**Kick-off: unattended outdoor docking station for a small drone**

A regional water utility is tendering for docks at its fenced reservoirs, so that inspection flights need no pilot on site. Bids are scored on test evidence, and we must declare shortfalls. We plan 1,200 a year at a middle price. We are a sheet-metal and light-assembly shop. Large panels don't fit our tumbler, so their edges are broken by hand.

**Aircraft (fixed)**
- One folding quadcopter of the 335 mm class, 0.75 kg; allow 1 kg.
- Front legs, 16 mm long and 12 mm wide, stand 65 mm ahead of centre and 126 mm to each side. Each carries one battery pole on its outer face, 39 mm above the feet.
- Feet reach 73 mm fore and aft. The low rear motors reach 158 mm back; their blades sweep down to 49 mm above the feet.
- It finds the deck by a 420 x 297 mm marker pattern, lands up to 100 mm off in any direction, and may face either end.
- Charging: 13.05 V, up to 6 A.

**Dock**
- Within 1,100 x 900 mm and 900 mm high, including the roof's movement. At most 55 kg, for two people to carry.
- Stands on a concrete pad with M10 anchors.
- From closed to clear for take-off in 30 s.
- Outdoors, -10 to +40 °C, sun included, with charging over the whole range. IP55 when closed; rain must do no harm when open. The roof works in wind up to 12 m/s.
- 230 V mains; equipment load at most 350 W. Only extra-low voltage where the aircraft sits.
- Trained staff may stand beside it: every closing gap guarded, and a stop button in reach.
- With the power off, one person can open it by hand.
- Drives and electronics can be serviced on the pad with hand tools.

**Design reasoning**

**A roof that needs no room to open**

The envelope decides the roof. The deck must take a rear motor 158 mm back plus a 100 mm landing error, so the opening has to be at least 516 mm. I take 610 mm, inside a 680 mm rim. A lid hinged at one edge would stand about 680 mm above that rim, well over the 900 mm limit. Two sliding halves would spread to 680 + 2 x 340 = 1,360 mm. A half-cylinder shell that turns about its own axis stays in one circle: under the deck when open, over it when closed. Wind pressure on a round skin also points at the axis, so it hardly turns the shell.

The radii follow from inside out. The rim's top edge lies 340 mm out and 66 mm above the axis, a radius of 346 mm. A fixed tub of 361 mm radius encloses the chassis, and the shell's skin is at 373 mm with a 5 mm liner, which leaves 5 mm to the tub. With the axis at 405 mm, the closed dock is 778 mm high. The lips sweep 378 mm, so they pass 27 mm above the ground and reach 783 mm.

**Fixed stubs, turning shell**

A through-shaft would run just under the landing floor and cut through the deck's beams, the heater and two lead screws. Instead, two stub axles are fixed between the deck's cheeks and two pedestals, and the shell runs on them with two sealed 6006 bearings at each end. Because the stubs stand still, power, network, stop circuit and antenna lead pass through the far one's 18 mm bore, and the near stop button's lead through the near one's. The shell carries no wire and needs no slip ring.

The stubs are 304 stainless, 30 mm at the bearings. With about 35 kg hanging between them, each carries 170 N at some 50 mm: 8.5 N m over 1,940 mm³ at the circlip groove is 4 MPa. The bore and bearing set the size, not strength. Keys at both ends keep the deck from tipping.

The skin weighs about 4.7 kg with its centre 240 mm out; the end plates weigh 2.4 kg at 153 mm. That makes 15 N m when the shell stands on its side. A 10 N m worm gearmotor can't lift that directly, so an 18-tooth pinion drives a 72-tooth gear on the far hub: 4 x 10 N m less losses gives 39 N m at 18 deg/s. The gear's tip radius is 55.5 mm, which stays below the rim's top, in the gutter between deck and tub. At the 54 N m peak the teeth carry 54 / 0.054 = 1,000 N, so both gears are 42CrMo4. The worm locks itself and serves as the brake.

If a limit switch fails, a 6 mm pin in the far hub meets a rubber pad in the pedestal, then metal. The peak is 54 / 0.034 = 1,590 N; at 7 mm from the hub that is 525 MPa in the pin, so it is a hardened one, which yields only above 1,000 MPa.

**Catching an aircraft that lands anywhere, either way round**

A funnel-shaped deck would centre the drone by gravity, but it would tilt the feet and can't press a contact. I use two pairs of bars. The plain pair closes along the drone to its feet at 73 mm, then backs off 0.5 mm. The contact pair closes across it and presses spring pins on the front legs. Each contact bar has pins at both +65 and -65 mm, so either heading works. A reversed drone also reverses the poles, so two interlocked relays choose the polarity from the battery's own voltage.

Withdrawn, the pin tips stand 262 mm from the middle and the legs reach 132 mm, which leaves 130 mm of error across. Lengthwise the rear motors meet the rim after 147 mm.

Belts alone could pull the bars, but would let go without current. Each bar is driven by two lead screws with right- and left-hand halves, so opposed bars close equally. A belt links the two screws of a pair and stops a bar from skewing. One NEMA 17 motor of 0.26 N m drives each pair. Through a 4 mm lead, at a fifth efficiency for screws and levered carriages, 2π x 0.26 x 0.2 / 0.004 gives 80 N, or 40 N a bar at stall; I rate it at 30 N. Sliding a 1 kg drone takes about 5 N. At 300 rpm the bars move 20 mm/s.

**Mains outside, weather in its own channel**

Breaker, surge protector and a potted 24 V supply sit on a plate outside the far legs. Only 24 V enters the tub. With heater (200 W), charger (78 W), computer, router and the heater's fan running, the 24 V supply gives about 310 W. The heater pauses while the shell moves and never runs with the cooler.

Outside air passes from fan to fan through a welded duct in the tub's bottom, where the cooler's hot side hangs. The bay itself stays closed. When the shell is open, a kerb leads rain on the floor to four drain tubes; flap valves empty the tub into the duct and the shell to the ground.

**What 1,200 a year pays for**

Skins, rims, duct and tray are laser-cut 5052 sheet, rolled or folded, which suits our shop and needs no special tools. The blanks of skins and rims have their edges brushed while flat, before rolling or folding. The leg frames are mitred S235 tube, welded. Four bars a dock make 3.1 km of profile a year, enough for an extrusion die, so plain and contact bars share one section. The eight acetal carriages, four polycarbonate contact blocks and the pedestals' two hoods are moulded; the hoods share a mould, and only the far one is drilled for sockets. Hubs and pedestals are machined 6061, because they hold bearing and stub seats. The floor is phenolic laminate, which doesn't conduct under a live aircraft. Motors, screws, rods, bearings, cooler and charger are bought.

**Building and reaching it**

Weldments are coated first. Rods, screws and carriages are threaded onto the deck frame and belts hung before the walls close round them. Stubs, floor, bars, rim, hubs and drive follow. The wired tray goes up from below, then the tub, then the shell, which is screwed to the hubs. The whole drops into the open pedestals. For service, the bars come off and the 606 mm floor lifts through the 610 mm opening, baring drives, belts and boards. Fans lift out through hatches in the duct.

**Check against the brief**

- Envelope: met, against 1,100 x 900 x 900 mm. 988 mm from the near stop button to the mains box, 756 mm wide, 783 mm high at the worst shell angle.
- Anchors and marker: met, with four 12 mm holes for M10 in the ground rails and a 420 x 297 mm marker plate in the floor.
- Mass: about 45 kg by estimate, of the 55 kg allowed; to be weighed.
- Landing error of 100 mm: met for legs, bars and motors, with 130 mm at the tightest. A rim 47 mm above the floor would leave the rear blades only 2 mm. They reach across it to its outer edge, 167 mm from the rear feet, where 2 mm is only 0.7° of tilt. So the rim stands 38 mm high, 2.5 mm over the carriages, and the blades clear it by 11 mm. The contact blocks, 43 mm high, are then the tightest: the blades clear them by 6 mm, up to 200 mm outside the line between the feet, which is 1.7° of tilt. A tilted landing could use that up; to be tested.
- 1 kg aircraft: met, 5 N needed against 30 N a bar.
- Take-off in 30 s: 10 s for the shell, 6.6 s and 10.5 s for the bars, 27 s in sequence. The warning sound before the shell moves has to fit into the 3 s left; to be tested under load.
- Charging supply: met at the charger, 13.05 V at 6 A, either heading; the drop along the cables to the pins is to be measured.
- Charging from -10 to +40 °C: missed at the top, not yet shown at the bottom. At an estimated loss of 10 W/K the heater lifts -10 to +10 °C. The tub and the shell's end plates have no liner, so that loss must be worked out and measured, and the +10 °C compared with the battery's lowest charging temperature. The cooler pumps only about 55 W, so in full sun near 40 °C charging waits until the battery allows it. The shell is white: at 1,000 W/m² its 0.57 m² of shadow takes up some 170 W, at an absorptance of 0.3, where grey paint at 0.7 would take up 400 W. The cooler must still be sized from a heat balance in full sun; it may draw up to the heater's 200 W, as the two never run together, if it too pauses while the shell moves. Twice the power pumps about 110 W; whether that is enough, and whether the 140 mm duct and its two fans can take the larger hot side, is to be checked.
- IP55, rain and wind: to be tested.
- 350 W: met at 24 V, with about 310 W; the draw from the mains, with the supply's own losses, is to be measured. It stays within 350 W only if the supply is at least 310 / 350 = 89% efficient.
- Extra-low voltage at the aircraft: met, with 24 V in the tub and at most 13.05 V at the pins, where the limit is 120 V DC.
- Guarding: missed in part. Safety edges line the tub's top and cut the closing current. Each pedestal has a stop button, as one on the far pedestal alone would be out of reach from the near end. The gaps of about 20 mm at the rim, 4 mm at the legs and 27 mm at the ground have only a sounder and a motor-current monitor, which is no rated guard, and the centring bars' gaps have only an unrated switch and the steppers' stall at 80 N. The tender must say so. The shell's lips need safety edges that stop it both ways, at the cost of a flexible lead to a shell that so far carries no wire; a way for it round the hub, which turns 2 mm from the pedestal, is still to be proved. The controller moves the bars only while the shell's switch shows it shut; an aircraft 100 mm off fits under it, as its blades reach 342 mm from the axis, inside the tub's 361 mm. That switch must become a rated one that cuts the steppers' current; its place and its relay are still to be worked out.
- Opening by hand: met, but slow. Half a turn of the shell through 1,000:1 is 500 turns at the motor's hexagon socket, reached behind a plug in the tub. A second socket, under the floor, serves when the open shell covers the first.
- Service on the pad: the layout allows it; to be tested with hand tools, above all at the contact bars' screws, whose middles lie only 7.5 mm under the rim's flange.
- Middle price: not costed; bought parts, shop hours, moulds and die must be priced before release.

The model below has no larger cooler, no safety edges on the shell's lips and no rated switch for the bars yet, and all three hold up its release.

design.py (build123d, millimetres) builds the pieces and their assembly, and ends with product, the parts list, where each made piece names the folder of its shop programs. Its other words: bodies: what moves as one, the first standing still; joins: how the copies of a body hold; joints: a tree, each at 0 in the pose drawn; stops: copies that meet at the end of a range; couples: gears, screws, belts and cables; cables: drawn only; order: each copy with the way it comes from, and how far; show: about six seconds of the product at work; bends: pressed aside as the other moves; carries: the load of its use; yearly: how many are made in a year; spec: the ratings, loads, sizes and flows of such a product; drives: what moves each axis; tools: tool points with their payload; tolerances: datums, sizes and fits that matter, by piece. Part 1 of 4:

FILE: design.py
"""Drone dock: a landing deck with four centring bars on a fixed tub, and a half-cylinder shell that swings over it."""

from math import acos, asin, cos, degrees, pi, radians, sin, sqrt, tan
from typing import NamedTuple

from build123d import *


# Pieces that lie across the pivots or on a chassis wall have Z outward and Y up from the shell's axis.
AXIS = 405  # shell axis above the ground
TILT = 10
SWING = 180
DRAFT = 1
EDGE_BREAK = 0.3  # on the cut edges of pieces that are too large to tumble
SEAM = 0.5  # gap that the caps' screws draw on
DOWEL_D, DOWEL_L, DOWEL_BORE, DOWEL_CLEAR, DOWEL_SEAT = 4, 16, 3.97, 4.2, 8  # ISO 2338, in the pedestals and the hubs
DRAIN_HOLE, DRAIN_BORE = 10, 7  # flap valves in the shell's ends and the duct's sides

# Stand
RAIL_L, RAIL_W, RAIL_H, RAIL_WALL, RAIL_WEB, RAIL_R = 880, 70, 16, 2.5, 4, 0.5
RAIL_SLOT_Y, RAIL_MOUTH, RAIL_ROOM, RAIL_LIP = 17.5, 8, 13, 2
RAIL_Y, ANCHOR_X = 322, 340  # anchors: 12 mm holes for M10
LEG, LEG_WALL, LEG_R, LEG_X, SPLAY = 40, 2, 3, 404, 30
BEAM_TOP, BEAM_L = 360, 286
FOOT_L, FOOT_T, FOOT_SCREW_X = 46, 8, 10
BEAM_AXIS_L = BEAM_L - LEG * tan(radians(SPLAY))
LEG_AXIS_L = (BEAM_TOP - LEG / 2 - RAIL_H - FOOT_T) / cos(radians(SPLAY))
FOOT_Y = BEAM_AXIS_L / 2 + LEG_AXIS_L * sin(radians(SPLAY))

# All that carries mains sits on a plate outside the far legs, where the breaker is in reach
SUPPLY_Z, SUPPLY_H, SUPPLY_T, EARTH_AT, LUG_T, WASHER_T = 215, 80, 3, (-182, -25), 0.8, 0.5
SUPPLY, SUPPLY_X, SUPPLY_FEET = (166, 80, 44), 72, (178, 50)
BOX, BOX_X, BOX_WALL, BOX_FEET, BOX_POSTS = (110, 140, 82), -98, 3, (122, 50), (96, 126)
BOX_RAIL_L, BOX_RAIL_Z, BOX_DEVICE_W = 100, 8, 36
BOX_ENTRIES = {"inlet": (25, 48), "supply": (-4, 22), "earth": (-31, 22)}  # in its underside

# Pedestals
PED_IN, PED_W, PED_T, PED_BASE, PED_CROWN, PED_EDGE = LEG_X - LEG / 2, 90, 40, 40, 41, 4
SHIM_T = AXIS - PED_BASE - BEAM_TOP
PED_BOLT_X, PED_DOWEL_X, SADDLE_DEPTH, CABLE_WAY = 28, 14, 35, 27
HOOD_D, HOOD_DROP, HOOD_WALL, HOOD_R, BASE_SCREW, CROWN_SCREW = 25, 83, 2.5, 5, (13, -36), (26, 8)
SOCKET_X, SOCKET_Z, SOCKET_HOLE, BUTTON_Y, BUTTON_HOLE = 28, 11, 16.5, -61, 16.2  # M16 sockets and an IEC 60947 16 mm button
HOOD_PLATE_T, GASKET_T, GASKET_SQUEEZED = 1.5, 2, 1.4  # the plate bridges the pedestal's seams
HOOD_IN = PED_IN + PED_T + HOOD_PLATE_T + GASKET_SQUEEZED
STOP_R, STOP_PIN, STOP_PIN_L, STOP_BORE, STOP_SEAT, STOP_SLOT, STOP_DEPTH = 34, 6, 22, 5.97, 10, 8, 12  # end stop of the shell
PAD_OVERRUN, METAL_OVERRUN = 2, 3  # past a switch the pin meets a sunk rubber pad, then the groove's end
PAD_D, PAD_L, PAD_HOLE, PAD_Z = 4, 8, 4.2, 7
PAD_FACE = STOP_R * sin(radians(PAD_OVERRUN)) + STOP_PIN / 2
STOP_END = METAL_OVERRUN - degrees((STOP_SLOT - STOP_PIN) / 2 / STOP_R)

# Shell
SHELL_R, SHELL_L, SHELL_T = 373, 760, 2
LIP_OUT, LIP_W, LIP_H, LIP_WALL, LIP_TOP, LIP_GAP = 378, 10, 20, 1.5, 12, 45
PLATE_OUT = SHELL_L / 2 - LIP_W
PLATE_IN = PLATE_OUT - SHELL_T
BRUSH_HOLDER, BRUSH_L = 2.5, 735
LINER_T, LINER_L, LINER_DROP, SHELL_DRAIN_R = 5, 720, 50, 363  # insulation, and the drains at the open shell's lowest line

# Stub axles and hubs; stations are distances from the middle of the deck
STUB_D, STUB_SEAT, STUB_BORE = 30, 34, 18
STUB_NECK, NECK_W, NECK_PLAY = 32, 10.8, 0.1  # takes the cheek and its cap at any rolled thickness; its outer shoulder locates the stub
CONDUIT_IN, CONDUIT_OUT, CONDUIT_BORE = 308, 428, 15  # carries the leads over the lead screw, and ends short of the air pan
STUB_IN, STUB_SHOULDER, STUB_OUT = 325, 352, 418
KEY_W, KEY_H, KEY_SUNK, KEY_PLAY = 8, 5, 3.1, 0.3  # DIN 6885-3 low key in the pedestal
NECK_KEY_H, NECK_KEY_SUNK = 7, 4  # DIN 6885-1 key in the neck
NECK_KEY_FLOOR, KEY_FLOOR = STUB_NECK / 2 - NECK_KEY_SUNK, STUB_D / 2 - KEY_SUNK
INNER_KEY, OUTER_KEY = (334, 16), (400, 25)  # station, length
OUTER_KEYWAY = (OUTER_KEY[0], OUTER_KEY[1] + 3)  # leaves the stub end play for the stand's tolerance
BEARING_OD, BEARING_W = 55, 13  # 6006
CLIP_AT = STUB_SHOULDER + 2 * BEARING_W
SHAFT_GROOVE, BORE_GROOVE = (28.6, 1.6), (58, 2.15)  # DIN 471 30 x 1.5 and DIN 472 55 x 2
HUB_IN, HUB_OUT, HUB_D, FLANGE_D, HUB_LIP_D, HUB_RELIEF_D = 349, 382, 64, 86, 36, 49
HUB_PCD, HUB_ANGLES, HUB_SINK, HUB_LEAD_IN = 75, range(195, 346, 30), (9, 5.5), 1.5
RING_T, RING_BORE, GEAR_BORE = 8, 64.6, 64.1
V_RING_IN, V_RING_BORE, V_RING_W = 342.5, 33, 7  # stretched over the stub, its lip bent back by the hub

# Shell drive
MODULE, GEAR_TEETH, PINION_TEETH, BACKLASH = 1.5, 72, 18, 0.1
GEAR_IN, GEAR_FACE, PINION_IN, PINION_FACE = 344, 12, 343, 14
PINION_Y = -MODULE * (GEAR_TEETH + PINION_TEETH) / 2
OUTPUT_D, OUTPUT_KEY, OUTPUT_KEYWAY, OUTPUT_KEY_TOP = 12, 4, 4.05, 7.8  # DIN 6885, keyway D10
GEARMOTOR_PILOT, GEARMOTOR_HOLES, GEARMOTOR_T = 32, (50, 34), 46  # the pinion passes the pilot's bore
GEARMOTOR_TAIL = (161, -32, -31)  # end of the motor, with a hexagon socket for winding the shell by hand
CRANK_SOCKET = (-48, 24, -55)  # a second one, upright, for when the open shell covers the first
SHELL_SWITCHES = [(38, 310), (47, 215)]  # radius and angle of the switches for open and for closed
DOG_HEAD, DOG_GAP = 2.8, 0.8
DOG_LAG = 3  # a switch trips on the head's leading edge, which passes its middle at the end of the swing
DOGS = [(r, angle + turn + s * degrees(DOG_LAG / r)) for (r, angle), turn, s in zip(SHELL_SWITCHES, (0, SWING), (-1, 1))]
GUARD_R, GUARD_W, GUARD_T, GUARD_AT, GUARD_SCREW_X, GUARD_FOOT, GUARD_DROP = 58, 15, 1.5, 349.5, 69, 76, 90

# Tub
TUB_R, TUB_L, TUB_T, TUB_TOP, SKIN_TOP, TUB_NOTCH = 361, 724, 1.5, 11, 3, 45
TUB_IN = TUB_L / 2 - TUB_T
BRISTLES = LIP_OUT - LIP_W - TUB_R  # drawn as they lie bent on the tub; free, they stand 1 mm further off the lip
BAND_H, BAND_L, BAND_IN = 14, 303, 56
BAND_OUT = TUB_L / 2 + TUB_T
END_BRUSH_L, HUB_SEAL_T, HUB_SEAL_GRIP = 304.5, 5, 0.8  # these close the tub's ends against the shell and its hubs
TUB_SCREW, DRAIN_D, CRANK_HOLE = (190, -54), 8, 14
EDGE_L, EDGE_IN, EDGE_FOOT, END_EDGE_L, END_EDGE_IN = 720, 353, -2, 307, 357.5  # safety edges all round the tub's top
FAN, FAN_Z, FAN_HOLES, FAN_T, GRILLE_SLOT, GRILLE_PITCH = 80, 110, 71.5, 25, 4, 7
DUCT_W, DUCT_TOP, DUCT_T, DUCT_DRAIN = 140, 171, 1.5, (250, 61)
DUCT_H = DUCT_TOP - AXIS + sqrt((TUB_R - TUB_T) ** 2 - (DUCT_W / 2) ** 2)  # its sides stand on the tub's skin
COOLER_X, COOLER_WINDOW, COOLER_HOLES = 110, 102, (124, 100)
HATCH, HATCH_X, HATCH_WINDOW, HATCH_SCREW_Y, GROMMET_HOLE = (56, 124), 312, (40, 90), 54, 10  # the fans lift out here

# Deck
DECK, OPENING, RIM_TOP, RIM_FOOT, RIM_T, GUTTER_W = 680, 610, 471, 395, 1.5, 17.5  # the carriages pass 2.5 mm under the rim
RIM_SCREWS = [(-324, 18), (-21, 7), (21, 7), (324, 18)]
RIM_CORNER_SCREW, CORNER_IN, CORNER, CORNER_T = (310, 318), 306, 29, 3  # four folded sides meet in mitres on screwed corners
RIM_NOTCH, RIM_CUTOUT, MITRE_GAP = 17.5, 58, 0.2  # ways for the stub and the gear
SEAL_W, SEAL_START = 17, 78
SEAL_LIP = [(-SEAL_W, 0), (-5, 0), (1.2, 4.5), (0.4, 5.5), (-5.6, 2), (-SEAL_W, 2)]  # free shape, from the tub's inner face or the rim's opening
FLOOR, FLOOR_TOP, FLOOR_T = 606, 433, 3  # with the bars off it lifts out through the rim, for service
FLOOR_DRAIN_AT, DRAIN_TUBE, DRAIN_TUBE_L, DRAIN_FLANGE = 275, 12, 120, (16, 1)  # a kerb of the seal's section leads the rain to four drains
PLUG_SINK = 18.5
MARKER_PLATE, MARKER_T, MARKER_CORNER, MARKER_GAP = (420, 297), 1.5, 2, 0.2  # let in flush, so that the drone's feet slide over its edge
MARKER_DEPTH, MARKER_R, MARKER_TIE = 0.8, 1, 0.3  # the engraving is filled level, so that no foot catches in it
# The landing camera reads its position from these fields, as from the ticks of a scale: centre, size, code
MARKERS = [
    ((-61, 0), 212, ("001010", "111000", "110000", "010011", "100010", "101111")),
    ((125, -70), 72, ("111000", "111011", "101001", "000110", "001100", "011001")),
    ((107, 26), 37, ("110010", "001001", "101110", "001010", "101111", "110110")),
]

# Chassis
WALL_T, WALL_TOP, WALL_BOTTOM, FINGER, EAR_TOP, EAR_IN = 10, 23, -66, -23, 35, 306
WALL_OUT = DECK / 2 - RIM_T
WALL_IN = WALL_OUT - WALL_T
WALL_MID = WALL_OUT - WALL_T / 2
NECK_IN = WALL_OUT + NECK_PLAY - NECK_W
WINDOW, WINDOW_AT, WINDOW_R = (135, 50), (137.5, -18), 8
CORNER_SCREW_Y = (-56, -37)
CAP_W, CAP_SHOULDER, CAP_TOP, CAP_CROWN, CAP_SCREW_X = 80, 14, 25, 54, 33
CHEEK_KEYWAY, KEYWAY_RELIEF = NECK_KEY_FLOOR + NECK_KEY_H + KEY_PLAY, 1.5  # the key lies on the land between two corner reliefs
CHEEK_PAD = (38, 60, -97)
TUBE, TUBE_WALL, DECK_BEAM_X, DECK_ARM_Y, DECK_ARM_END = 25, 2, 41, 135, 295
TUBE_Z = FLOOR_TOP - FLOOR_T - TUBE / 2
DECK_ARM_L = DECK_ARM_END - DECK_BEAM_X - TUBE / 2
DECK_TIE_L = 2 * DECK_BEAM_X - TUBE
BEAM_SCREW_Y, ARM_SCREW_X, RIVET_NUT, RIVET_NUT_L = 280, 280, 5, 9
FLOOR_SCREWS = [(i * x, j * y) for x, y in ((DECK_BEAM_X, BEAM_SCREW_Y), (ARM_SCREW_X, DECK_ARM_Y)) for i in (1, -1) for j in (1, -1)]
PAN_IN, PAN_OUT, PAN_T, PAN_SIDE, PAN_LIP, PAN_SCREW_X, HEATER_H = 55, 305, 1, 22, 12, (90, 250), 55  # leads warmed or cooled air up to the drone
PAN_PLAY = 0.3  # to each of the welded and coated arms
PAN_W = 2 * (DECK_ARM_Y - PAN_PLAY) - TUBE

# Centring bars
BAR_W, BAR_H, BAR_VOID, BAR_FLOOR = 15, 10, (11, 4.5), 1.5
TRACK, ROD_D, SCREW_D, LEAD = 317.5, 10, 8, 4  # rods and lead screws lie this far from the middle
ROD_TO_BAR, ROD_TO_SCREW = 26, 41
BAR_L = 651
ROD_L = 676
SCREW_BEARING, SCREW_BEARING_W, SCREW_SEAT, SCREW_CLEAR = 22, 7, 7.4, 16  # 608; the deeper seat takes up the chassis' tolerance
CARRIAGE_L, CARRIAGE_W, CARRIAGE_T, CARRIAGE_IN, CARRIAGE_OUT, CARRIAGE_BORE = 90, 16, 3, -20, 20, 10.1
CARRIAGE_BACK = -BAR_W / 2 - CARRIAGE_T
BOSS_R, SCREW_BOSS_R = 7.7, 3.4
RIB_T, RIB_H, BACK_RIB_L, POCKET_L = 2, 9, 28, 34  # ribs carry the stepper's stall from the nut to the rod
ROOT_R, RIB_CORNER_R, RIB_END_R, POCKET_R, POCKET_FLOOR_R = CARRIAGE_T / 2, 1.8, 0.8, 1, 0.8
BOSS_NECK_R, NUT_BOSS_OUT = BOSS_R - RIB_H * tan(radians(DRAFT)), RIB_H - BAR_W / 2
NUT_D, NUT_FLANGE, NUT_FLANGE_T, NUT_HOLES = 10.2, 22, 3.5, 16
COLLAR_D, COLLAR_W = 20, 5.5
PULLEY_D, PULLEY_IN, PULLEY_L, BELT_IN, BELT_W, BELT_T = 12.2, 297, 16, 298.7, 6, 0.7  # GT2, 20 teeth; only the belt's back stands over the pulley
IDLER_X, IDLER_DROP, IDLER_TRAVEL, IDLER_W = -25, 35, 12, 9.5  # its slot takes up 2.7 mm of the link belt
STEPPER_X, STEPPER_FACE, STEPPER_HOLES, STEPPER_PILOT, STEPPER_L = -237.5, 284, 31, 22, 34  # NEMA 17
BRACKET_W, BRACKET_T, BRACKET_DROP, BRACKET_L, BRACKET_SCREW_X = 46, 3, 34, 57, 11
SWITCH, SWITCH_HOLES, SWITCH_DROP, SWITCH_AHEAD = (28, 16, 10), ((-11.1, -5.15), (11.1, 5.15)), 23.5, 8  # V3 housing
FLAG_W, FLAG_T, FLAG_DROP, FLAG_L = 14, 1, 13.5, 12  # passes 2 mm over the switch
BAR_CABLE, CLIP_W, CLIP_REACH, CHEEK_CLIP = 3.5, 6, 8.2, (60, -50)
STRIP, BLOCK_X, BLOCK, BLOCK_FOOT, BLOCK_SCREW_X = (196, 17, 1.5), 65, (30, 15, 7.5), (46, 2), 19
BLOCK_POCKET, BLOCK_POCKET_Y, PIN_X, PIN_Z, PIN_D, PIN_REACH = (26, 10, 5.5), -0.5, 5, 3.5, 4, 7
WIRE_HOLE, WIRE_HOLE_Y, WIRE_EXIT_X = 4.5, -2, 301


class Pair(NamedTuple):
    """A pair of bars: the wall that carries its stepper, its rods' height over the axis, where it rests, its travel."""

    wall: float
    rod: float
    home: float
    travel: float

    @property
    def screw(self):
        return self.rod - ROD_TO_SCREW

    @property
    def switch(self):
        """The middle of its home switch, on the wall below the lead screw."""
        return self.home + SWITCH_AHEAD, self.screw - SWITCH_DROP


PLAIN, CONTACT = Pair(180, 9, 290, 210), Pair(90, 26, 277, 200)

# Electronics tray
TRAY_L, TRAY_W, TRAY_Z, TRAY_T, TRAY_EDGE, TRAY_EDGE_L, TRAY_SCREW_X = 400, 580, 245, 1.5, 15, 560, (-160, 0, 160)
DRIP_SLOT, DRIP_AT = (140, 14), (80, 306)  # what splashes over the kerb falls past the tray
TRAY_TOP = TRAY_Z + TRAY_T
TRAY_WINDOW = (144, 128)  # the cooler blows through it, and lifts out through it
UNITS = {  # middle, size, tapped holes in the underside
    "Charger": ((125, 170), (110, 70, 35), [(-40, 0), (40, 0)]),
    "Computer": ((-125, 220), (95, 65, 30), [(-30, 0), (30, 0)]),
    "Router": ((-5, 230), (84, 74, 25), [(-30, 0), (30, 0)]),
}
DIN_AT, DIN_L, DIN_END, DIN_TERMINAL, DIN_REACH = (-120, -170), 180, 6, (34, 46), 42  # EN 60715 rail, 35 x 7.5
DIN_DEVICES = {"Edge relay": (-195, 22.5), "Safety relay": (-170, 22.5), "Terminal block": (-125, 60)}
CLIMATE_Z, CLIMATE = 458, (26, 16, 9)  # inside the rim, in the drone's air
BOARD, BOARD_T, BOARD_AT, BOARD_LIFT = (200, 100), 1.6, (-85, 60), 10
BOARD_HOLES = [(x, y) for x in (-95, 0, 95) for y in (-45, 45)]
BOARD_SOCKETS = {
    "supply": (-60, -42), "stop": (-73, -12), "shell motor": (-93, 6), "edge stop": (-93, 26), "plain stepper": (-58, 44), "contact stepper": (-33, 44),
    "encoder": (-14, 44), "open": (12, 44), "closed": (24, 44), "plain home": (36, 44), "contact home": (48, 44), "climate": (60, 44),
    "bar 1": (93, 30), "bar 2": (93, 10), "charger": (93, -26), "cooler": (-42, -43), "fan 1": (-28, -43), "fan 2": (-17, -43), "usb": (14, -46),
    "edges": (32, -43), "heater": (46, -43),
}

# Drone, a bought aircraft with heights over its feet
HOVER = 726
LANDED = FLOOR_TOP - HOVER
BACK_OFF = 0.5  # the plain bars let go of the legs before the contact bars push
FRONT_MOTOR, REAR_MOTOR, PROP_R = (BLOCK_X, 126, 79), (-148, 112, 40), 95
DRONE_LEG, REAR_FOOT_Y = 16, 14  # rear feet of the contact kit
FUSELAGE = [  # x, half-width, half-width on top, bottom, top
    (-108, 20, 17, 44, 82), (-100, 28, 18, 28, 83), (-84, 36, 19, 24, 84), (-20, 36, 20, 24, 85),
    (22, 38, 25, 26, 85), (42, 38, 26, 31, 84), (48, 38, 26, 53, 83), (68, 36, 25, 53, 82), (77, 28, 22, 57, 78),
]

PITCH = {3: 0.5, 4: 0.7, 5: 0.8, 6: 1, 8: 1.25}
CLEAR = {3: 3.4, 4: 4.5, 5: 5.5, 6: 6.6, 8: 9}
CLINCH_HOLE, STANDOFF_HOLE, TAPPING_PILOT = 5.4, 4.2, 2.3
STANDING = (Align.CENTER, Align.CENTER, Align.MIN)
HANGING = (Align.CENTER, Align.CENTER, Align.MAX)
UP, DOWN = (0, 1, 0), (0, -1, 0)


class Drilling(NamedTuple):
    """A hole: its mouth, direction, size and depth; tapped with a pitch, blind, reamed or countersunk."""

    at: tuple
    along: tuple
    d: float
    depth: float
    pitch: float = 0
    blind: bool = False
    reamed: bool = False
    sunk: float = 0


def tapped(at, along, size, depth, blind=False):
    return Drilling(at, along, size, depth, PITCH[size], blind)


def drill(holes):
    for hole in holes:
        with Locations(Plane(hole.at, z_dir=hole.along)):
            Cylinder(hole.d / 2, hole.depth, align=STANDING, mode=Mode.SUBTRACT)
            if hole.blind and hole.pitch:
                Cylinder((hole.d - hole.pitch) / 2, hole.depth + 3 * hole.pitch, align=STANDING, mode=Mode.SUBTRACT)
            elif hole.blind:
                with Locations((0, 0, hole.depth)):
                    Cone(hole.d / 2, 0, 0.3 * hole.d, align=STANDING, mode=Mode.SUBTRACT)
            if hole.sunk:
                Cone(hole.sunk / 2, hole.d / 2, (hole.sunk - hole.d) / 2, align=STANDING, mode=Mode.SUBTRACT)


def polar(r, angle):
    return r * cos(radians(angle)), r * sin(radians(angle))


def corners(width, height, x=0, y=0):
    return [(x + i * width / 2, y + j * height / 2) for i in (-1, 1) for j in (-1, 1)]


def both_sides(half):
    """An outline that is symmetric about Y, from its right half."""
    return [*half, *[(-x, y) for x, y in reversed(half)]]


def polygon(points, mode=Mode.ADD):
    area = sum(a[0] * b[1] - b[0] * a[1] for a, b in zip(points, [*points[1:], points[0]]))
    Polygon(*(points if area > 0 else points[::-1]), align=None, mode=mode)


def folded(plane, line, thickness):
    """The section of a sheet folded square along a middle line, with inside radii of one thickness."""
    points = [Vector(p) for p in line]
    ways = [(b - a).normalized() for a, b in zip(points, points[1:])]
    left = [Vector(-w.Y, w.X) for w in ways]
    offsets = [left[0], *[a + b for a, b in zip(left, left[1:])], left[-1]]
    sides = {s: [p + o * (s * thickness / 2) for p, o in zip(points, offsets)] for s in (1, -1)}
    with BuildSketch(plane) as section:
        polygon([(p.X, p.Y) for p in sides[1] + sides[-1][::-1]])
        for k, (a, b) in enumerate(zip(ways, ways[1:]), 1):
            inside = 1 if a.cross(b).Z > 0 else -1
            for side, radius in ((inside, thickness), (-inside, 2 * thickness)):
                fillet(section.vertices().sort_by_distance(sides[side][k])[0], radius)
    return section.sketch


def break_edges(sheet, thickness):
    """Chamfers the straight runs of a folded sheet's outline on both sides, short of the bends' reliefs."""
    sides = [face for face in sheet.faces() if 2 * face.area / face.outer_wire().length > thickness]
    bounds = [edge for face in sides for edge in face.edges()]
    for face in sides:
        for edge in face.edges().filter_by(GeomType.LINE):
            if bounds.count(edge) == 1 and edge.length > 4 * thickness:
                with Locations(Plane(edge @ 0.5, x_dir=face.normal_at(), z_dir=edge % 0.5)):
                    Box(sqrt(2) * EDGE_BREAK, sqrt(2) * EDGE_BREAK, edge.length, rotation=(0, 0, 45), mode=Mode.SUBTRACT)


def box_section(width, height, wall, radius=0):
    with BuildSketch(Plane.YZ) as section:
        if radius:
            RectangleRounded(width, height, radius)
            RectangleRounded(width - 2 * wall, height - 2 * wall, radius - wall, mode=Mode.SUBTRACT)
        else:
            Rectangle(width, height)
            Rectangle(width - 2 * wall, height - 2 * wall, mode=Mode.SUBTRACT)
    return section.sketch


def sawn(section, length, mitres=(0, 0), holes=()):
    """A length of section along X about its middle; a mitre makes the +Y side longer."""
    with BuildPart() as piece:
        extrude(section, length / 2 + (LEG if any(mitres) else 0), both=True)
        for end, mitre in zip((-1, 1), mitres) if any(mitres) else ():
            split(bisect_by=Plane((end * length / 2, 0, 0), z_dir=(end * cos(radians(mitre)), -sin(radians(mitre)), 0)), keep=Keep.BOTTOM)
        drill(holes)
    return piece.part


def turned(profile):
    """A solid of revolution about Z through (radius, z)."""
    with BuildPart() as piece:
        with BuildSketch(Plane.XZ):
            polygon(profile)
        revolve(axis=Axis.Z)
    return piece.part


def sleeve(bore, outside, length):
    return turned([(bore / 2, 0), (outside / 2, 0), (outside / 2, length), (bore / 2, length)])


def on_skin(radius, x, angle):
    """A place on a trough's -Y side, `angle` below its axis: Z inward, X along the axis."""
    y, z = polar(radius, angle)
    return Plane((x, -y, -z), x_dir=(1, 0, 0), z_dir=(0, y, z)).location


def rolled(radius, thickness, rise, length, holes=(), broken=True):
    """A trough along X whose edges end `rise` above its axis."""
    angle = degrees(asin(rise / (radius - thickness)))
    with BuildPart() as skin:
        with BuildSketch(Plane.XY.rotated((-angle, 0, 0))):
            with Locations((0, thickness / 2 - radius)):
                Rectangle(length, thickness)
        revolve(axis=Axis.X, revolution_arc=180 + 2 * angle)
        if broken:
            chamfer(skin.edges(), EDGE_BREAK)
        for x, below, d in holes:
            with Locations(on_skin(radius, x, below)):
                Cylinder(d / 2, 4 * thickness, mode=Mode.SUBTRACT)
    return skin.part


def spur_outline(teeth):
    """Involute teeth of 20 degrees, the first on +X."""
    pitch = MODULE * teeth / 2
    base, tip, root = pitch * cos(radians(20)), pitch + MODULE, pitch - 1.25 * MODULE
    involute = lambda r: tan(a := acos(min(base / r, 1))) - a
    half = lambda r: degrees((pi * MODULE / 2 - BACKLASH) / 2 / pitch + involute(pitch) - involute(r))
    start = max(base, root + 0.35 * MODULE)
    foot = half(start) + degrees(0.12 * MODULE / root)
    with BuildSketch() as outline:
        with BuildLine():
            for k in range(teeth):
                a = 360 * k / teeth
                for s in (-1, 1):
                    Line(polar(root, a + s * foot), polar(start, a + s * half(start)))
                    ThreePointArc(*[polar(r, a + s * half(r)) for r in (start, (start + tip) / 2, tip)])
                RadiusArc(polar(tip, a + half(tip)), polar(tip, a - half(tip)), tip)
                RadiusArc(polar(root, a + 360 / teeth - foot), polar(root, a + foot), root)
        make_face()
    return outline.sketch


# ---- Stand


def rail_profile():
    """Outline and voids of the slotted extrusion."""
    edge, lip = RAIL_W / 2, RAIL_H - RAIL_LIP
    slot = both_sides([(RAIL_MOUTH / 2, RAIL_H), (RAIL_MOUTH / 2, lip), (RAIL_ROOM / 2, lip), (RAIL_ROOM / 2, RAIL_WALL)])
    outline = both_sides([(edge, 0), (edge, RAIL_H), *[(RAIL_SLOT_Y + y, z) for y, z in slot]])
    inner, outer = RAIL_SLOT_Y - RAIL_ROOM / 2 - RAIL_WALL, RAIL_SLOT_Y + RAIL_ROOM / 2 + RAIL_WALL
    rooms = [(-inner, inner, RAIL_WEB), (outer, edge - RAIL_WALL, RAIL_WALL), (RAIL_WALL - edge, -outer, RAIL_WALL)]
    return outline, [[(a, RAIL_WALL), (b, RAIL_WALL), (b, RAIL_H - top), (a, RAIL_H - top)] for a, b, top in rooms]


def extrusion(outline, voids):
    with BuildSketch(Plane.YZ) as section:
        polygon(outline)
        for void in voids:
            polygon(void, Mode.SUBTRACT)
    return section.sketch


FOOT_SCREWS_X = [end * LEG_X + x for end in (1, -1) for x in (-FOOT_SCREW_X, FOOT_SCREW_X)]
RAIL_HOLES = [
    *[Drilling((x, 0, 0), (0, 0, 1), 11, RAIL_WALL + 1) for x in FOOT_SCREWS_X],
    *[Drilling((x, 0, RAIL_H), (0, 0, -1), CLEAR[6], RAIL_WEB + 1) for x in FOOT_SCREWS_X],
    *[Drilling((x, 0, RAIL_H), (0, 0, -1), 12, RAIL_H) for x in (-ANCHOR_X, ANCHOR_X)],
]
LEG_BEAM_HOLES = [
    *[Drilling((x, s * LEG / 2, 0), (0, -s, 0), d, LEG_WALL + 1) for x in (-PED_BOLT_X, PED_BOLT_X) for s, d in ((1, CLEAR[8]), (-1, 14))],
    *[Drilling((x, LEG / 2, 0), DOWN, DOWEL_CLEAR, LEG_WALL + 1) for x in (-PED_DOWEL_X, PED_DOWEL_X)],
]
FOOT_HOLES = [tapped((x, RAIL_Y - FOOT_Y, FOOT_T), (0, 0, -1), 6, FOOT_T) for x in (-FOOT_SCREW_X, FOOT_SCREW_X)]


def make_ground_rail():
    with BuildPart() as rail:
        with BuildSketch(Plane.YZ) as section:
            outline, voids = rail_profile()
            polygon(outline)
            fillet(section.vertices(), RAIL_R)
            for void in voids:
                polygon(void, Mode.SUBTRACT)
        extrude(amount=RAIL_L / 2, both=True)
        chamfer([edge for end in rail.faces().filter_by(Axis.X) for edge in end.edges()], EDGE_BREAK)
        drill(RAIL_HOLES)
    return rail.part


def make_leg():
    return sawn(box_section(LEG, LEG, LEG_WALL, LEG_R), LEG_AXIS_L, (SPLAY, SPLAY))


def make_leg_beam():
    return sawn(box_section(LEG, LEG, LEG_WALL, LEG_R), BEAM_AXIS_L, (SPLAY, SPLAY), LEG_BEAM_HOLES)


def make_foot_plate():
    with BuildPart() as plate:
        with BuildSketch():
            RectangleRounded(LEG, FOOT_L, LEG_R)
        extrude(amount=FOOT_T)
        drill(FOOT_HOLES)
    return plate.part


BOX_SCREWS, SUPPLY_SCREWS = corners(*BOX_FEET, BOX_X), corners(*SUPPLY_FEET, SUPPLY_X)
SUPPLY_PLATE_HOLES = [tapped((x, y, SUPPLY_T), (0, 0, -1), 4, SUPPLY_T) for x, y in [*BOX_SCREWS, *SUPPLY_SCREWS, EARTH_AT]]


def supply_outline():
    """Its ends follow the middle lines of the legs."""
    leg = lambda y: BEAM_AXIS_L / 2 + (BEAM_TOP - LEG / 2 - SUPPLY_Z - y) * tan(radians(SPLAY))
    with BuildSketch() as outline:
        polygon(both_sides([(leg(y), y) for y in (-SUPPLY_H / 2, SUPPLY_H / 2)]))
        fillet(outline.vertices(), LEG_R)
    return outline.sketch


def make_supply_plate():
    with BuildPart() as plate:
        extrude(supply_outline(), SUPPLY_T)
        chamfer(plate.edges().filter_by(Plane.XY), EDGE_BREAK)
        drill(SUPPLY_PLATE_HOLES)
    return plate.part


def make_pedestal_shim():
    with BuildPart() as shim:
        with BuildSketch():
            RectangleRounded(PED_T, PED_W, PED_EDGE)
            with Locations((0, -PED_BOLT_X), (0, PED_BOLT_X)):
                Circle(CLEAR[8] / 2, mode=Mode.SUBTRACT)
            with Locations((0, -PED_DOWEL_X), (0, PED_DOWEL_X)):
                Circle(CLEAR[4] / 2, mode=Mode.SUBTRACT)
        extrude(amount=SHIM_T)
    return shim.part


PED_BASE_HOLES = [Drilling((x, 0, PED_T / 2), DOWN, CLEAR[8], PED_BASE) for x in (-PED_BOLT_X, PED_BOLT_X)]
PED_JIG_HOLES = [
    *[tapped((x, y, PED_T), (0, 0, -1), 4, 9, True) for x, y in both_sides([BASE_SCREW])],
    *[Drilling((x, -PED_BASE, PED_T / 2), UP, DOWEL_BORE, DOWEL_SEAT + 1, blind=True, reamed=True) for x in (-PED_DOWEL_X, PED_DOWEL_X)],
]
PED_CAP_HOLES = [
    *[tapped((x, SEAM, PED_T / 2), UP, 8, 15, True) for x in (-PED_BOLT_X, PED_BOLT_X)],
    *[tapped((x, y, PED_T), (0, 0, -1), 4, 9, True) for x, y in both_sides([CROWN_SCREW])],
]
FAR_CAP_HOLES = [
    *PED_CAP_HOLES,
    *[Drilling((x, PAD_FACE, PAD_Z), UP, PAD_HOLE, PAD_L, blind=True) for x in (-STOP_R, STOP_R)],
]
PED_KEYWAY = KEY_FLOOR + KEY_H + KEY_PLAY


def saddle_and_stop(far):
    """The stub's seat and a way for the cables; the far side also has the stop pin's groove."""
    Cylinder(STUB_D / 2, SADDLE_DEPTH, align=STANDING, mode=Mode.SUBTRACT)
    Cylinder(CABLE_WAY / 2, PED_T, align=STANDING, mode=Mode.SUBTRACT)
    if far:
        with BuildSketch() as groove:
            with BuildLine(mode=Mode.PRIVATE) as path:
                CenterArc((0, 0), STOP_R, 180 - STOP_END, 180 + 2 * STOP_END)
            SlotArc(path.edge(), STOP_SLOT)
        extrude(groove.sketch, STOP_DEPTH, dir=(0, 0, 1), mode=Mode.SUBTRACT)


def make_pedestal_base(far=False):
    with BuildPart() as base:
        Box(PED_W, PED_BASE, PED_T, align=(Align.CENTER, Align.MAX, Align.MIN))
        fillet(base.edges().filter_by(Axis.Y).group_by(Axis.Z)[-1], PED_EDGE)
        saddle_and_stop(far)
        with BuildSketch(Plane.XZ):
            with Locations((0, OUTER_KEY[0] - PED_IN)):
                SlotOverall(OUTER_KEY[1], KEY_W, rotation=90)
        extrude(amount=PED_KEYWAY, mode=Mode.SUBTRACT)
        drill(PED_BASE_HOLES + PED_JIG_HOLES)
    return base.part


def make_far_pedestal_base():
    return make_pedestal_base(far=True)


def cap_outline():
    with BuildSketch() as outline:
        with BuildLine():
            crown = ThreePointArc((PED_W / 2, SEAM), (0, PED_CROWN), (-PED_W / 2, SEAM))
            Line(crown @ 1, crown @ 0)
        make_face()
    return outline.sketch


def make_pedestal_cap(far=False):
    with BuildPart() as cap:
        extrude(cap_outline(), PED_T)
        saddle_and_stop(far)
        drill(FAR_CAP_HOLES if far else PED_CAP_HOLES)
    return cap.part


def make_far_pedestal_cap():
    return make_pedestal_cap(far=True)


def make_stop_pad():
    with BuildPart() as pad:
        Cylinder(PAD_D / 2, PAD_L, align=STANDING)
    return pad.part


def hood_outline(inset, z):
    half, radius = PED_W / 2 - inset, HOOD_R - inset
    with BuildSketch(Plane.XY.offset(z)) as outline:
        with BuildLine():
            CenterArc((0, PED_CROWN - PED_W / 2), half, 0, 180)
            FilletPolyline((-half, PED_CROWN - PED_W / 2), (-half, inset - HOOD_DROP), (half, inset - HOOD_DROP), (half, PED_CROWN - PED_W / 2), radius=radius)
        make_face()
    return outline.sketch


HOOD_LEAN = tan(radians(DRAFT))
HOOD_HOLES = [Drilling((x, SOCKET_Z * HOOD_LEAN - HOOD_DROP, SOCKET_Z), (0, cos(radians(DRAFT)), -sin(radians(DRAFT))), SOCKET_HOLE, HOOD_WALL + 1) for x in (-SOCKET_X, SOCKET_X)]
HOOD_SCREWS = both_sides([BASE_SCREW, CROWN_SCREW])


def hood_sheet(hole, thickness):
    """Lies under the whole hood, round the conduit."""
    with BuildPart() as sheet:
        with BuildSketch():
            add(hood_outline(0, 0))
            Circle(hole / 2, mode=Mode.SUBTRACT)
            with Locations(*HOOD_SCREWS):
                Circle(CLEAR[4] / 2, mode=Mode.SUBTRACT)
        extrude(amount=thickness)
    return sheet.part


def make_hood_plate():
    return hood_sheet(STUB_BORE + 1, HOOD_PLATE_T)


def make_hood_gasket():
    return hood_sheet(STUB_BORE - 1, GASKET_T)


def hood_room():
    """The hollow of the hood, round its four screw wells."""
    inside = HOOD_D - HOOD_WALL
    with BuildPart() as room:
        loft([hood_outline(HOOD_WALL + z * HOOD_LEAN, z) for z in (0, inside)], ruled=True)
        with Locations(*HOOD_SCREWS):
            Cone(6.2, 6.2 + inside * HOOD_LEAN, inside, align=STANDING, mode=Mode.SUBTRACT)
        fillet(room.edges().group_by(Axis.Z)[-1], 1)
    return room.part


def make_cable_hood(drilled=True):
    well = HOOD_D - HOOD_WALL
    with BuildPart() as hood:
        loft([hood_outline(z * HOOD_LEAN, z) for z in (0, HOOD_D)], ruled=True)
        fillet(hood.edges().group_by(Axis.Z)[-1], 1.5)
        add(hood_room(), mode=Mode.SUBTRACT)
        with Locations(*HOOD_SCREWS):
            Cylinder(CLEAR[4] / 2, HOOD_WALL, align=STANDING, mode=Mode.SUBTRACT)
            with Locations((0, 0, HOOD_WALL)):
                Cone(4, 4 + well * HOOD_LEAN, well, align=STANDING, mode=Mode.SUBTRACT)
        with Locations((0, BUTTON_Y, HOOD_D)):
            Cylinder(BUTTON_HOLE / 2, HOOD_WALL, align=HANGING, mode=Mode.SUBTRACT)
        drill(HOOD_HOLES if drilled else ())
    return hood.part


def make_near_hood():
    """From the same mould, without the holes for sockets."""
    return make_cable_hood(drilled=False)


# ---- Pivots


def make_stub_axle():
    shoulder, groove, length = (s - STUB_IN for s in (STUB_SHOULDER, CLIP_AT, STUB_OUT))
    bore, seat, journal, root = STUB_BORE / 2, STUB_SEAT / 2, STUB_D / 2, SHAFT_GROOVE[0] / 2
    neck, start, end = STUB_NECK / 2, NECK_IN - STUB_IN, NECK_IN + NECK_W - STUB_IN
    with BuildPart() as stub:
        add(turned([
            (bore + 1, 0), (seat - 0.5, 0), (seat, 0.5), (seat, start), (neck, start), (neck, end), (seat, end),
            (seat, shoulder), (journal, shoulder), (journal, groove), (root, groove),
            (root, groove + SHAFT_GROOVE[1]), (journal, groove + SHAFT_GROOVE[1]), (journal, length - 1), (journal - 1, length),
            (bore + 1, length), (bore, length - 1), (bore, 1),
        ]))
        for (station, key), floor in ((INNER_KEY, NECK_KEY_FLOOR), (OUTER_KEYWAY, KEY_FLOOR)):
            with BuildSketch(Plane.XZ.offset(floor)):
                with Locations((0, station - STUB_IN)):
                    SlotOverall(key, KEY_W, rotation=90)
            extrude(amount=NECK_KEY_H, mode=Mode.SUBTRACT)
    return stub.part


HUB_SCREWS = [polar(HUB_PCD / 2, a) for a in HUB_ANGLES]
HUB_DOWEL = (0, HUB_PCD / 2)  # clear of the end plate; it keeps the ring's or the gear's threads under the hub's holes


def make_shell_hub():
    seat, groove, flange, length = (s - HUB_IN for s in (STUB_SHOULDER, CLIP_AT, PLATE_OUT, HUB_OUT))
    bore, barrel, rim, root = BEARING_OD / 2, HUB_D / 2, FLANGE_D / 2, BORE_GROOVE[0] / 2
    with BuildPart() as hub:
        add(turned([
            (HUB_LIP_D / 2, 0), (barrel - 1, 0), (barrel, 1), (barrel, flange), (rim - HUB_LEAD_IN, flange), (rim, flange + HUB_LEAD_IN), (rim, length - 0.5), (rim - 0.5, length),
            (bore + 0.5, length), (bore, length - 0.5), (bore, groove + BORE_GROOVE[1]), (root, groove + BORE_GROOVE[1]), (root, groove),
            (bore, groove), (bore, seat), (HUB_RELIEF_D / 2, seat), (HUB_RELIEF_D / 2, seat - 1), (HUB_LIP_D / 2, seat - 1),
        ]))
        with Locations(*[(x, y, length) for x, y in HUB_SCREWS]):
            Cylinder(CLEAR[5] / 2, length - flange, align=HANGING, mode=Mode.SUBTRACT)
            Cylinder(HUB_SINK[0] / 2, HUB_SINK[1], align=HANGING, mode=Mode.SUBTRACT)
        with Locations((*HUB_DOWEL, length)):
            Cylinder(DOWEL_BORE / 2, length - flange, align=HANGING, mode=Mode.SUBTRACT)
        with Locations((STOP_R, 0, length)):
            Cylinder(STOP_BORE / 2, STOP_SEAT, align=HANGING, mode=Mode.SUBTRACT)
            Cylinder(STOP_PIN / 2 - 0.1, STOP_SEAT + 0.6, align=HANGING, mode=Mode.SUBTRACT)
    return hub.part


RING_HOLES = [*[tapped((x, y, RING_T), (0, 0, -1), 5, RING_T) for x, y in HUB_SCREWS], Drilling((*HUB_DOWEL, RING_T), (0, 0, -1), DOWEL_CLEAR, RING_T)]
GEAR_L = PLATE_IN - GEAR_IN
GEAR_HOLES = [
    *[tapped((x, y, GEAR_L), (0, 0, -1), 5, 10, True) for x, y in HUB_SCREWS],
    tapped((*polar(*DOGS[0]), 0), (0, 0, 1), 4, 7.5, True),
    tapped((*polar(*DOGS[1]), 0), (0, 0, 1), 4, GEAR_FACE),
    Drilling((*HUB_DOWEL, GEAR_L), (0, 0, -1), DOWEL_CLEAR, DOWEL_SEAT, blind=True),
]


def make_hub_ring():
    with BuildPart() as ring:
        add(sleeve(RING_BORE, FLANGE_D, RING_T))
        drill(RING_HOLES)
    return ring.part


def make_shell_gear():
    with BuildPart() as gear:
        extrude(spur_outline(GEAR_TEETH), GEAR_FACE, dir=(0, 0, 1))
        Cylinder(FLANGE_D / 2, GEAR_L, align=STANDING)
        Cylinder(GEAR_BORE / 2, GEAR_L, align=STANDING, mode=Mode.SUBTRACT)
        with Locations((0, 0, GEAR_L)):
            Cone(GEAR_BORE / 2, GEAR_BORE / 2 + 1, 1, align=HANGING, mode=Mode.SUBTRACT)
        drill(GEAR_HOLES)
    return gear.part


def make_pinion():
    with BuildPart() as pinion:
        extrude(spur_outline(PINION_TEETH), PINION_FACE, dir=(0, 0, 1))
        with BuildSketch():
            Circle(OUTPUT_D / 2)
            Rectangle(OUTPUT_KEY_TOP, OUTPUT_KEYWAY, align=(Align.MIN, Align.CENTER))
        extrude(amount=PINION_FACE, mode=Mode.SUBTRACT)
    return pinion.part


GUARD_BASE = RIM_FOOT + RIM_T - AXIS


def make_gear_guard():
    mid = GUARD_R + GUARD_T / 2
    with BuildPart() as guard:
        for s in (-1, 1):
            extrude(folded(Plane.XY, [(s * GUARD_FOOT, GUARD_BASE + GUARD_T / 2), (s * mid, GUARD_BASE + GUARD_T / 2), (s * mid, 0)], GUARD_T), GUARD_W / 2, both=True)
        with BuildSketch():
            Circle(GUARD_R + GUARD_T)
            Circle(GUARD_R, mode=Mode.SUBTRACT)
            split(bisect_by=Plane.XZ, keep=Keep.BOTTOM)
        extrude(amount=GUARD_W / 2, both=True)
        drill([Drilling((x, GUARD_BASE, 0), UP, CLEAR[3], GUARD_T) for x in (-GUARD_SCREW_X, GUARD_SCREW_X)])
    return guard.part


def make_pinion_guard():
    mid, level = GUARD_R + GUARD_T / 2, RIM_FOOT - AXIS - GUARD_T / 2
    with BuildPart() as guard:
        extrude(folded(Plane.XY, both_sides([(GUARD_FOOT, level), (mid, level), (mid, -GUARD_DROP)]), GUARD_T), GUARD_W / 2, both=True)
        drill([Drilling((x, RIM_FOOT - AXIS, 0), DOWN, TAPPING_PILOT, GUARD_T) for x in (-GUARD_SCREW_X, GUARD_SCREW_X)])
    return guard.part


# ---- Shell and tub


def make_shell_skin():
    return rolled(SHELL_R, SHELL_T, LIP_TOP - LIP_H, SHELL_L)


def make_shell_end_plate():
    inside, slot = LIP_OUT - LIP_W, HUB_D / 2 + 0.2
    with BuildPart() as plate:
        with BuildSketch():
            Circle(SHELL_R - SHELL_T)
            polygon(both_sides([(inside, LIP_TOP), (inside, LIP_TOP - LIP_H), (SHELL_R, LIP_TOP - LIP_H), (SHELL_R, SHELL_R)]), Mode.SUBTRACT)
            Circle(slot, mode=Mode.SUBTRACT)
            Rectangle(2 * slot, LIP_H, align=(Align.CENTER, Align.MIN), mode=Mode.SUBTRACT)
            with Locations(*HUB_SCREWS):
                Circle(CLEAR[5] / 2, mode=Mode.SUBTRACT)
            with Locations((0, -SHELL_DRAIN_R)):
                Circle(DRAIN_HOLE / 2, mode=Mode.SUBTRACT)
        extrude(amount=SHELL_T)
    return plate.part


LIP_L = SHELL_L - LIP_W
END_LIP_L = LIP_OUT - LIP_W / 2 - LIP_GAP


def make_shell_lip():
    return sawn(box_section(LIP_W, LIP_H, LIP_WALL), LIP_L, (45, 45))


def make_shell_end_lip():
    return sawn(box_section(LIP_W, LIP_H, LIP_WALL), END_LIP_L, (0, 45))


CRANK_AT = (-WALL_IN - GEARMOTOR_TAIL[2], degrees(asin(-(PINION_Y + GEARMOTOR_TAIL[1]) / TUB_R)))  # in line with the motor
SKIN_HOLES = [(*CRANK_AT, CRANK_HOLE)]


def make_tub_skin():
    return rolled(TUB_R, TUB_T, SKIN_TOP, TUB_L, SKIN_HOLES)


TUB_SCREWS = [(s * TUB_SCREW[0], TUB_SCREW[1]) for s in (-1, 1)]
FAN_SCREWS = corners(FAN_HOLES, FAN_HOLES, 0, FAN_Z - AXIS)


def make_tub_end():
    radius = TUB_R - TUB_T
    with BuildPart() as plate:
        with BuildSketch():
            Circle(radius)
            with Locations((0, SKIN_TOP)):
                Rectangle(2 * TUB_R, TUB_R, align=(Align.CENTER, Align.MIN), mode=Mode.SUBTRACT)
            Circle(TUB_NOTCH, mode=Mode.SUBTRACT)
            Rectangle(2 * TUB_NOTCH, 2 * TUB_TOP, align=(Align.CENTER, Align.MIN), mode=Mode.SUBTRACT)
            for places, d in ((TUB_SCREWS, CLEAR[5]), (FAN_SCREWS, CLEAR[4]), ([(0, -radius)], DRAIN_D)):
                with Locations(*places):
                    Circle(d / 2, mode=Mode.SUBTRACT)
            for y in range(-4 * GRILLE_PITCH, 4 * GRILLE_PITCH + 1, GRILLE_PITCH):
                with Locations((0, FAN_Z - AXIS + y)):
                    SlotOverall(2 * round(sqrt((FAN / 2 - 3) ** 2 - y**2)), GRILLE_SLOT, mode=Mode.SUBTRACT)
        extrude(amount=TUB_T)
    return plate.part


def make_tub_stiffener():
    with BuildPart() as band:
        Box(BAND_L, BAND_H, TUB_T, align=STANDING)
    return band.part

def make_hub_seal():
    """A U of greased felt on the tub's end, which wipes the hub's ring or the gear's boss."""
    with BuildPart() as seal:
        with BuildSketch():
            for radius, mode in ((BAND_IN, Mode.ADD), (FLANGE_D / 2 - HUB_SEAL_GRIP, Mode.SUBTRACT)):
                with Locations((0, radius)):
                    SlotCenterToCenter(2 * radius, 2 * radius, rotation=90, mode=mode)
            split(bisect_by=Plane.XZ.offset(-SKIN_TOP))
        extrude(amount=HUB_SEAL_T)
    return seal.part


COOLER_SCREWS = corners(*COOLER_HOLES, COOLER_X)
HATCH_SCREWS = corners(2 * HATCH_X, 2 * HATCH_SCREW_Y)


def make_air_duct():
    """Outside air runs under this channel from fan to fan; it is welded tight into the tub. Its top is at z = 0."""
    y, z = DUCT_W / 2 - DUCT_T / 2, -DUCT_T / 2
    with BuildPart() as duct:
        extrude(folded(Plane.YZ, [(-y, -DUCT_H), (-y, z), (y, z), (y, -DUCT_H)], DUCT_T), TUB_IN, both=True)
        with BuildSketch():
            with Locations((COOLER_X, 0)):
                RectangleRounded(COOLER_WINDOW, COOLER_WINDOW, 3)
            with Locations(*COOLER_SCREWS, *HATCH_SCREWS):
                Circle(CLINCH_HOLE / 2)
            with Locations((-HATCH_X, 0), (HATCH_X, 0)):
                RectangleRounded(*HATCH_WINDOW, 3)
        extrude(amount=-DUCT_T, mode=Mode.SUBTRACT)
        drill([Drilling((s * DUCT_DRAIN[0], s * DUCT_W / 2, DUCT_DRAIN[1] - DUCT_TOP), (0, -s, 0), DRAIN_HOLE, DUCT_T) for s in (-1, 1)])
    return duct.part


def make_duct_hatch():
    with BuildPart() as hatch:
        with BuildSketch():
            RectangleRounded(*HATCH, 4)
            Circle(GROMMET_HOLE / 2, mode=Mode.SUBTRACT)
            with Locations((0, -HATCH_SCREW_Y), (0, HATCH_SCREW_Y)):
                Circle(CLEAR[4] / 2, mode=Mode.SUBTRACT)
        extrude(amount=DUCT_T)
    return hatch.part


# ---- Chassis

INWARD = (0, 0, -1)
GEARMOTOR_SCREWS = corners(*GEARMOTOR_HOLES, 0, PINION_Y)


def bracket_holes(pair):
    return [tapped((STEPPER_X + x, pair.screw - BRACKET_DROP, WALL_T / 2), UP, 5, 10, True) for x in (-BRACKET_SCREW_X, BRACKET_SCREW_X)]


def rod_holes(pair):
    return [Drilling((x, pair.rod, 0), (0, 0, 1), ROD_D, WALL_T, reamed=True, sunk=ROD_D + 1) for x in (-TRACK, TRACK)]


def switch_screws(pair):
    return [(pair.switch[0] + x, pair.switch[1] + y) for x, y in SWITCH_HOLES]


def cheek_holes(drive):
    face = [(x, y, 3) for x, y in RIM_SCREWS[::3]] + [(x, y, 5) for x, y in TUB_SCREWS]
    if drive:
        face += [(x, y, 3) for x, y in switch_screws(CONTACT)] + [(x, y, 5) for x, y in GEARMOTOR_SCREWS]
    else:
        face += [(x, y, 3) for x, y in both_sides([CHEEK_CLIP])]
    holes = rod_holes(PLAIN) + [tapped((x, y, WALL_T), INWARD, size, WALL_T) for x, y, size in face]
    holes += [Drilling((x, y, WALL_T), INWARD, CLEAR[5], WALL_T) for x in (-WALL_MID, WALL_MID) for y in CORNER_SCREW_Y]
    holes += [tapped((x, 0, WALL_T / 2), DOWN, 5, 12.5, True) for x in (-CAP_SCREW_X, CAP_SCREW_X)]
    if drive:
        holes += [Drilling((*polar(r, angle), WALL_T), INWARD, 8, WALL_T, pitch=1) for r, angle in SHELL_SWITCHES]
        holes += bracket_holes(PLAIN)
    return holes


SIDE_WALL_HOLES = [
    *[tapped((x, y, WALL_T), INWARD, 3, WALL_T) for x, y in RIM_SCREWS + switch_screws(PLAIN)],
    *[tapped((s * WALL_IN, y, WALL_T / 2), (-s, 0, 0), 5, 11.5, True) for s in (-1, 1) for y in CORNER_SCREW_Y],
    *[tapped((x, TUBE_Z - TUBE / 2 - AXIS, WALL_T / 2), DOWN, 4, 11.5, True) for x in (-DECK_BEAM_X, DECK_BEAM_X)],
    *[tapped((x, WALL_BOTTOM, WALL_T / 2), UP, 5, 10, True) for x in TRAY_SCREW_X],
    *bracket_holes(CONTACT),
    *rod_holes(CONTACT),
]


def wall_windows():
    with Locations(WINDOW_AT, (-WINDOW_AT[0], WINDOW_AT[1])):
        RectangleRounded(*WINDOW, WINDOW_R, mode=Mode.SUBTRACT)


def wall_seats(pair):
    """Seats for the 608 bearings of two lead screws."""
    for x in (-TRACK, TRACK):
        at, way = (x, pair.screw, 0), (0, 0, 1)
        drill([Drilling(at, way, SCREW_BEARING, SCREW_SEAT, sunk=SCREW_BEARING + 1), Drilling(at, way, SCREW_CLEAR, WALL_T)])


def idler_slot(pair):
    with BuildSketch() as slot:
        with Locations((IDLER_X, pair.screw - IDLER_DROP)):
            SlotCenterToCenter(IDLER_TRAVEL, CLEAR[5], rotation=90)
    return slot.sketch


def cheek_outline():
    pad = [(CHEEK_PAD[0], CHEEK_PAD[2]), (CHEEK_PAD[1], WALL_BOTTOM)]
    notch = CAP_W / 2 + 1
    with BuildSketch() as outline:
        polygon(both_sides([*pad, (WALL_OUT, WALL_BOTTOM), (WALL_OUT, FINGER), (WALL_IN, FINGER), (WALL_IN, WALL_TOP), (notch, WALL_TOP), (notch, 0)]))
        wall_windows()
    return outline.sketch


def make_cheek(drive=False):
    with BuildPart() as cheek:
        extrude(cheek_outline(), WALL_T)
        with BuildSketch():
            Circle(STUB_NECK / 2)
            Rectangle(KEY_W, 2 * CHEEK_KEYWAY)
            with Locations(*both_sides([(KEY_W / 2 - KEYWAY_RELIEF, -CHEEK_KEYWAY)])):
                Circle(KEYWAY_RELIEF)
            if drive:
                with Locations((0, PINION_Y)):
                    Circle(GEARMOTOR_PILOT / 2)
            else:
                add(idler_slot(PLAIN))
        extrude(amount=WALL_T, mode=Mode.SUBTRACT)
        wall_seats(PLAIN)
        drill(cheek_holes(drive))
    return cheek.part


def make_drive_cheek():
    return make_cheek(drive=True)


def side_wall_outline():
    with BuildSketch() as outline:
        polygon(both_sides([(WALL_IN, WALL_BOTTOM), (WALL_IN, FINGER), (WALL_OUT, FINGER), (WALL_OUT, EAR_TOP), (EAR_IN, EAR_TOP), (EAR_IN - 6, WALL_TOP)]))
        wall_windows()
        with Locations(*[(x, TUBE_Z - AXIS) for x in (-DECK_BEAM_X, DECK_BEAM_X)]):
            Rectangle(TUBE + 0.5, TUBE, mode=Mode.SUBTRACT)
        with Locations((STEPPER_X, CONTACT.screw - BRACKET_DROP)):
            Rectangle(BRACKET_W + 12, BRACKET_DROP, align=(Align.CENTER, Align.MAX), mode=Mode.SUBTRACT)
    return outline.sketch


def make_side_wall():
    with BuildPart() as wall:
        extrude(side_wall_outline(), WALL_T)
        extrude(idler_slot(CONTACT), WALL_T, mode=Mode.SUBTRACT)
        wall_seats(CONTACT)
        drill(SIDE_WALL_HOLES)
    return wall.part


STUB_CAP_HOLES = [
    *[Drilling((x, CAP_SHOULDER, WALL_T / 2), DOWN, CLEAR[5], CAP_SHOULDER) for x in (-CAP_SCREW_X, CAP_SCREW_X)],
    *[tapped((x, y, WALL_T), INWARD, 3, WALL_T) for x, y in RIM_SCREWS[1:3]],
]


def stub_cap_outline():
    with BuildSketch() as outline:
        polygon(both_sides([(CAP_W / 2, SEAM), (CAP_W / 2, CAP_SHOULDER), (CAP_CROWN / 2, CAP_SHOULDER), (CAP_CROWN / 2 - 8, CAP_TOP)]))
    return outline.sketch


def make_stub_cap():
    with BuildPart() as cap:
        extrude(stub_cap_outline(), WALL_T)
        Cylinder(STUB_NECK / 2, WALL_T, align=STANDING, mode=Mode.SUBTRACT)
        drill(STUB_CAP_HOLES)
    return cap.part


DECK_BEAM_HOLES = [
    *[Drilling((x, 0, s * TUBE / 2), (0, 0, -s), d, TUBE_WALL + 1) for x in (-WALL_MID, WALL_MID) for s, d in ((1, 8), (-1, CLEAR[4]))],
    *[Drilling((x, TUBE / 2, AXIS + PLAIN.rod - TUBE_Z), DOWN, ROD_D + 2, TUBE) for x in (-TRACK, TRACK)],
    *[Drilling((x, 0, TUBE / 2), INWARD, RIVET_NUT, TUBE_WALL + 1) for x in (-BEAM_SCREW_Y, BEAM_SCREW_Y)],
]
DECK_ARM_X = DECK_ARM_END - DECK_ARM_L / 2
DECK_ARM_HOLES = [
    Drilling((ARM_SCREW_X - DECK_ARM_X, 0, TUBE / 2), INWARD, RIVET_NUT, TUBE_WALL + 1),
    *[Drilling((x - DECK_ARM_X, s * TUBE / 2, 0), (0, -s, 0), TAPPING_PILOT, TUBE_WALL + 1) for x in PAN_SCREW_X for s in (-1, 1)],
]
DECK_TIE_HOLES = [Drilling((0, 0, -TUBE / 2), (0, 0, 1), 4, TUBE_WALL + 1)]  # vent for welding


def make_deck_beam():
    return sawn(box_section(TUBE, TUBE, TUBE_WALL), 2 * WALL_OUT, holes=DECK_BEAM_HOLES)


def make_deck_arm():
    return sawn(box_section(TUBE, TUBE, TUBE_WALL), DECK_ARM_L, holes=DECK_ARM_HOLES)


def make_deck_tie():
    return sawn(box_section(TUBE, TUBE, TUBE_WALL), DECK_TIE_L, holes=DECK_TIE_HOLES)


HEATER_SCREWS = corners(FAN_HOLES, FAN_HOLES, COOLER_X)


def make_air_pan():
    """Makes a duct of the room between the near deck arms and the floor; its lip turns the air up past the floor's edge."""
    y, z, bend = (PAN_W - PAN_T) / 2, PAN_T / 2, 2 * PAN_T
    with BuildPart() as pan:
        extrude(folded(Plane.YZ.offset(PAN_IN), both_sides([(y, PAN_SIDE), (y, z)]), PAN_T), PAN_OUT - PAN_IN - 2 * bend, dir=(1, 0, 0))
        extrude(folded(Plane.XZ, [(PAN_IN, z), (PAN_OUT - z, z), (PAN_OUT - z, PAN_LIP)], PAN_T), PAN_W / 2 - 2 * bend, both=True)
        with BuildSketch():
            with Locations((COOLER_X, 0)):
                Circle(FAN / 2 - 2)
            with Locations(*HEATER_SCREWS):
                Circle(CLEAR[4] / 2)
        extrude(amount=PAN_T, mode=Mode.SUBTRACT)
        drill([Drilling((x, s * PAN_W / 2, TUBE / 2), (0, -s, 0), CLEAR[3], PAN_T) for x in PAN_SCREW_X for s in (-1, 1)])
    return pan.part


# ---- Deck

FLOOR_SINK = 6.8
FLOOR_DRAINS = corners(2 * FLOOR_DRAIN_AT, 2 * FLOOR_DRAIN_AT)
FLOOR_CRANK = (-WALL_IN - CRANK_SOCKET[2], -CRANK_SOCKET[0])  # over the gearmotor's upright socket
FLOOR_BORES = [*[(at, DRAIN_TUBE, *DRAIN_FLANGE) for at in FLOOR_DRAINS], (FLOOR_CRANK, CRANK_HOLE, PLUG_SINK, FLOOR_T - TUB_T)]  # place, hole, counterbore, its depth


def floor_outline():
    with BuildSketch() as outline:
        RectangleRounded(FLOOR, FLOOR, 3)
    return outline.sketch


def marker_outline(gap=0):
    with BuildSketch() as outline:
        RectangleRounded(*[size + 2 * gap for size in MARKER_PLATE], MARKER_CORNER + gap)
    return outline.sketch


def make_deck_floor():
    with BuildPart() as floor:
        extrude(floor_outline(), FLOOR_T)
        with BuildSketch(Plane.XY.offset(FLOOR_T)):
            add(marker_outline(MARKER_GAP))
        extrude(amount=-MARKER_T, mode=Mode.SUBTRACT)
        for at, hole, sink, depth in FLOOR_BORES:
            with Locations((*at, FLOOR_T)):
                CounterBoreHole(hole / 2, sink / 2, depth)
        drill([Drilling((x, y, FLOOR_T), INWARD, CLEAR[3], FLOOR_T, sunk=FLOOR_SINK) for x, y in FLOOR_SCREWS])
    return floor.part
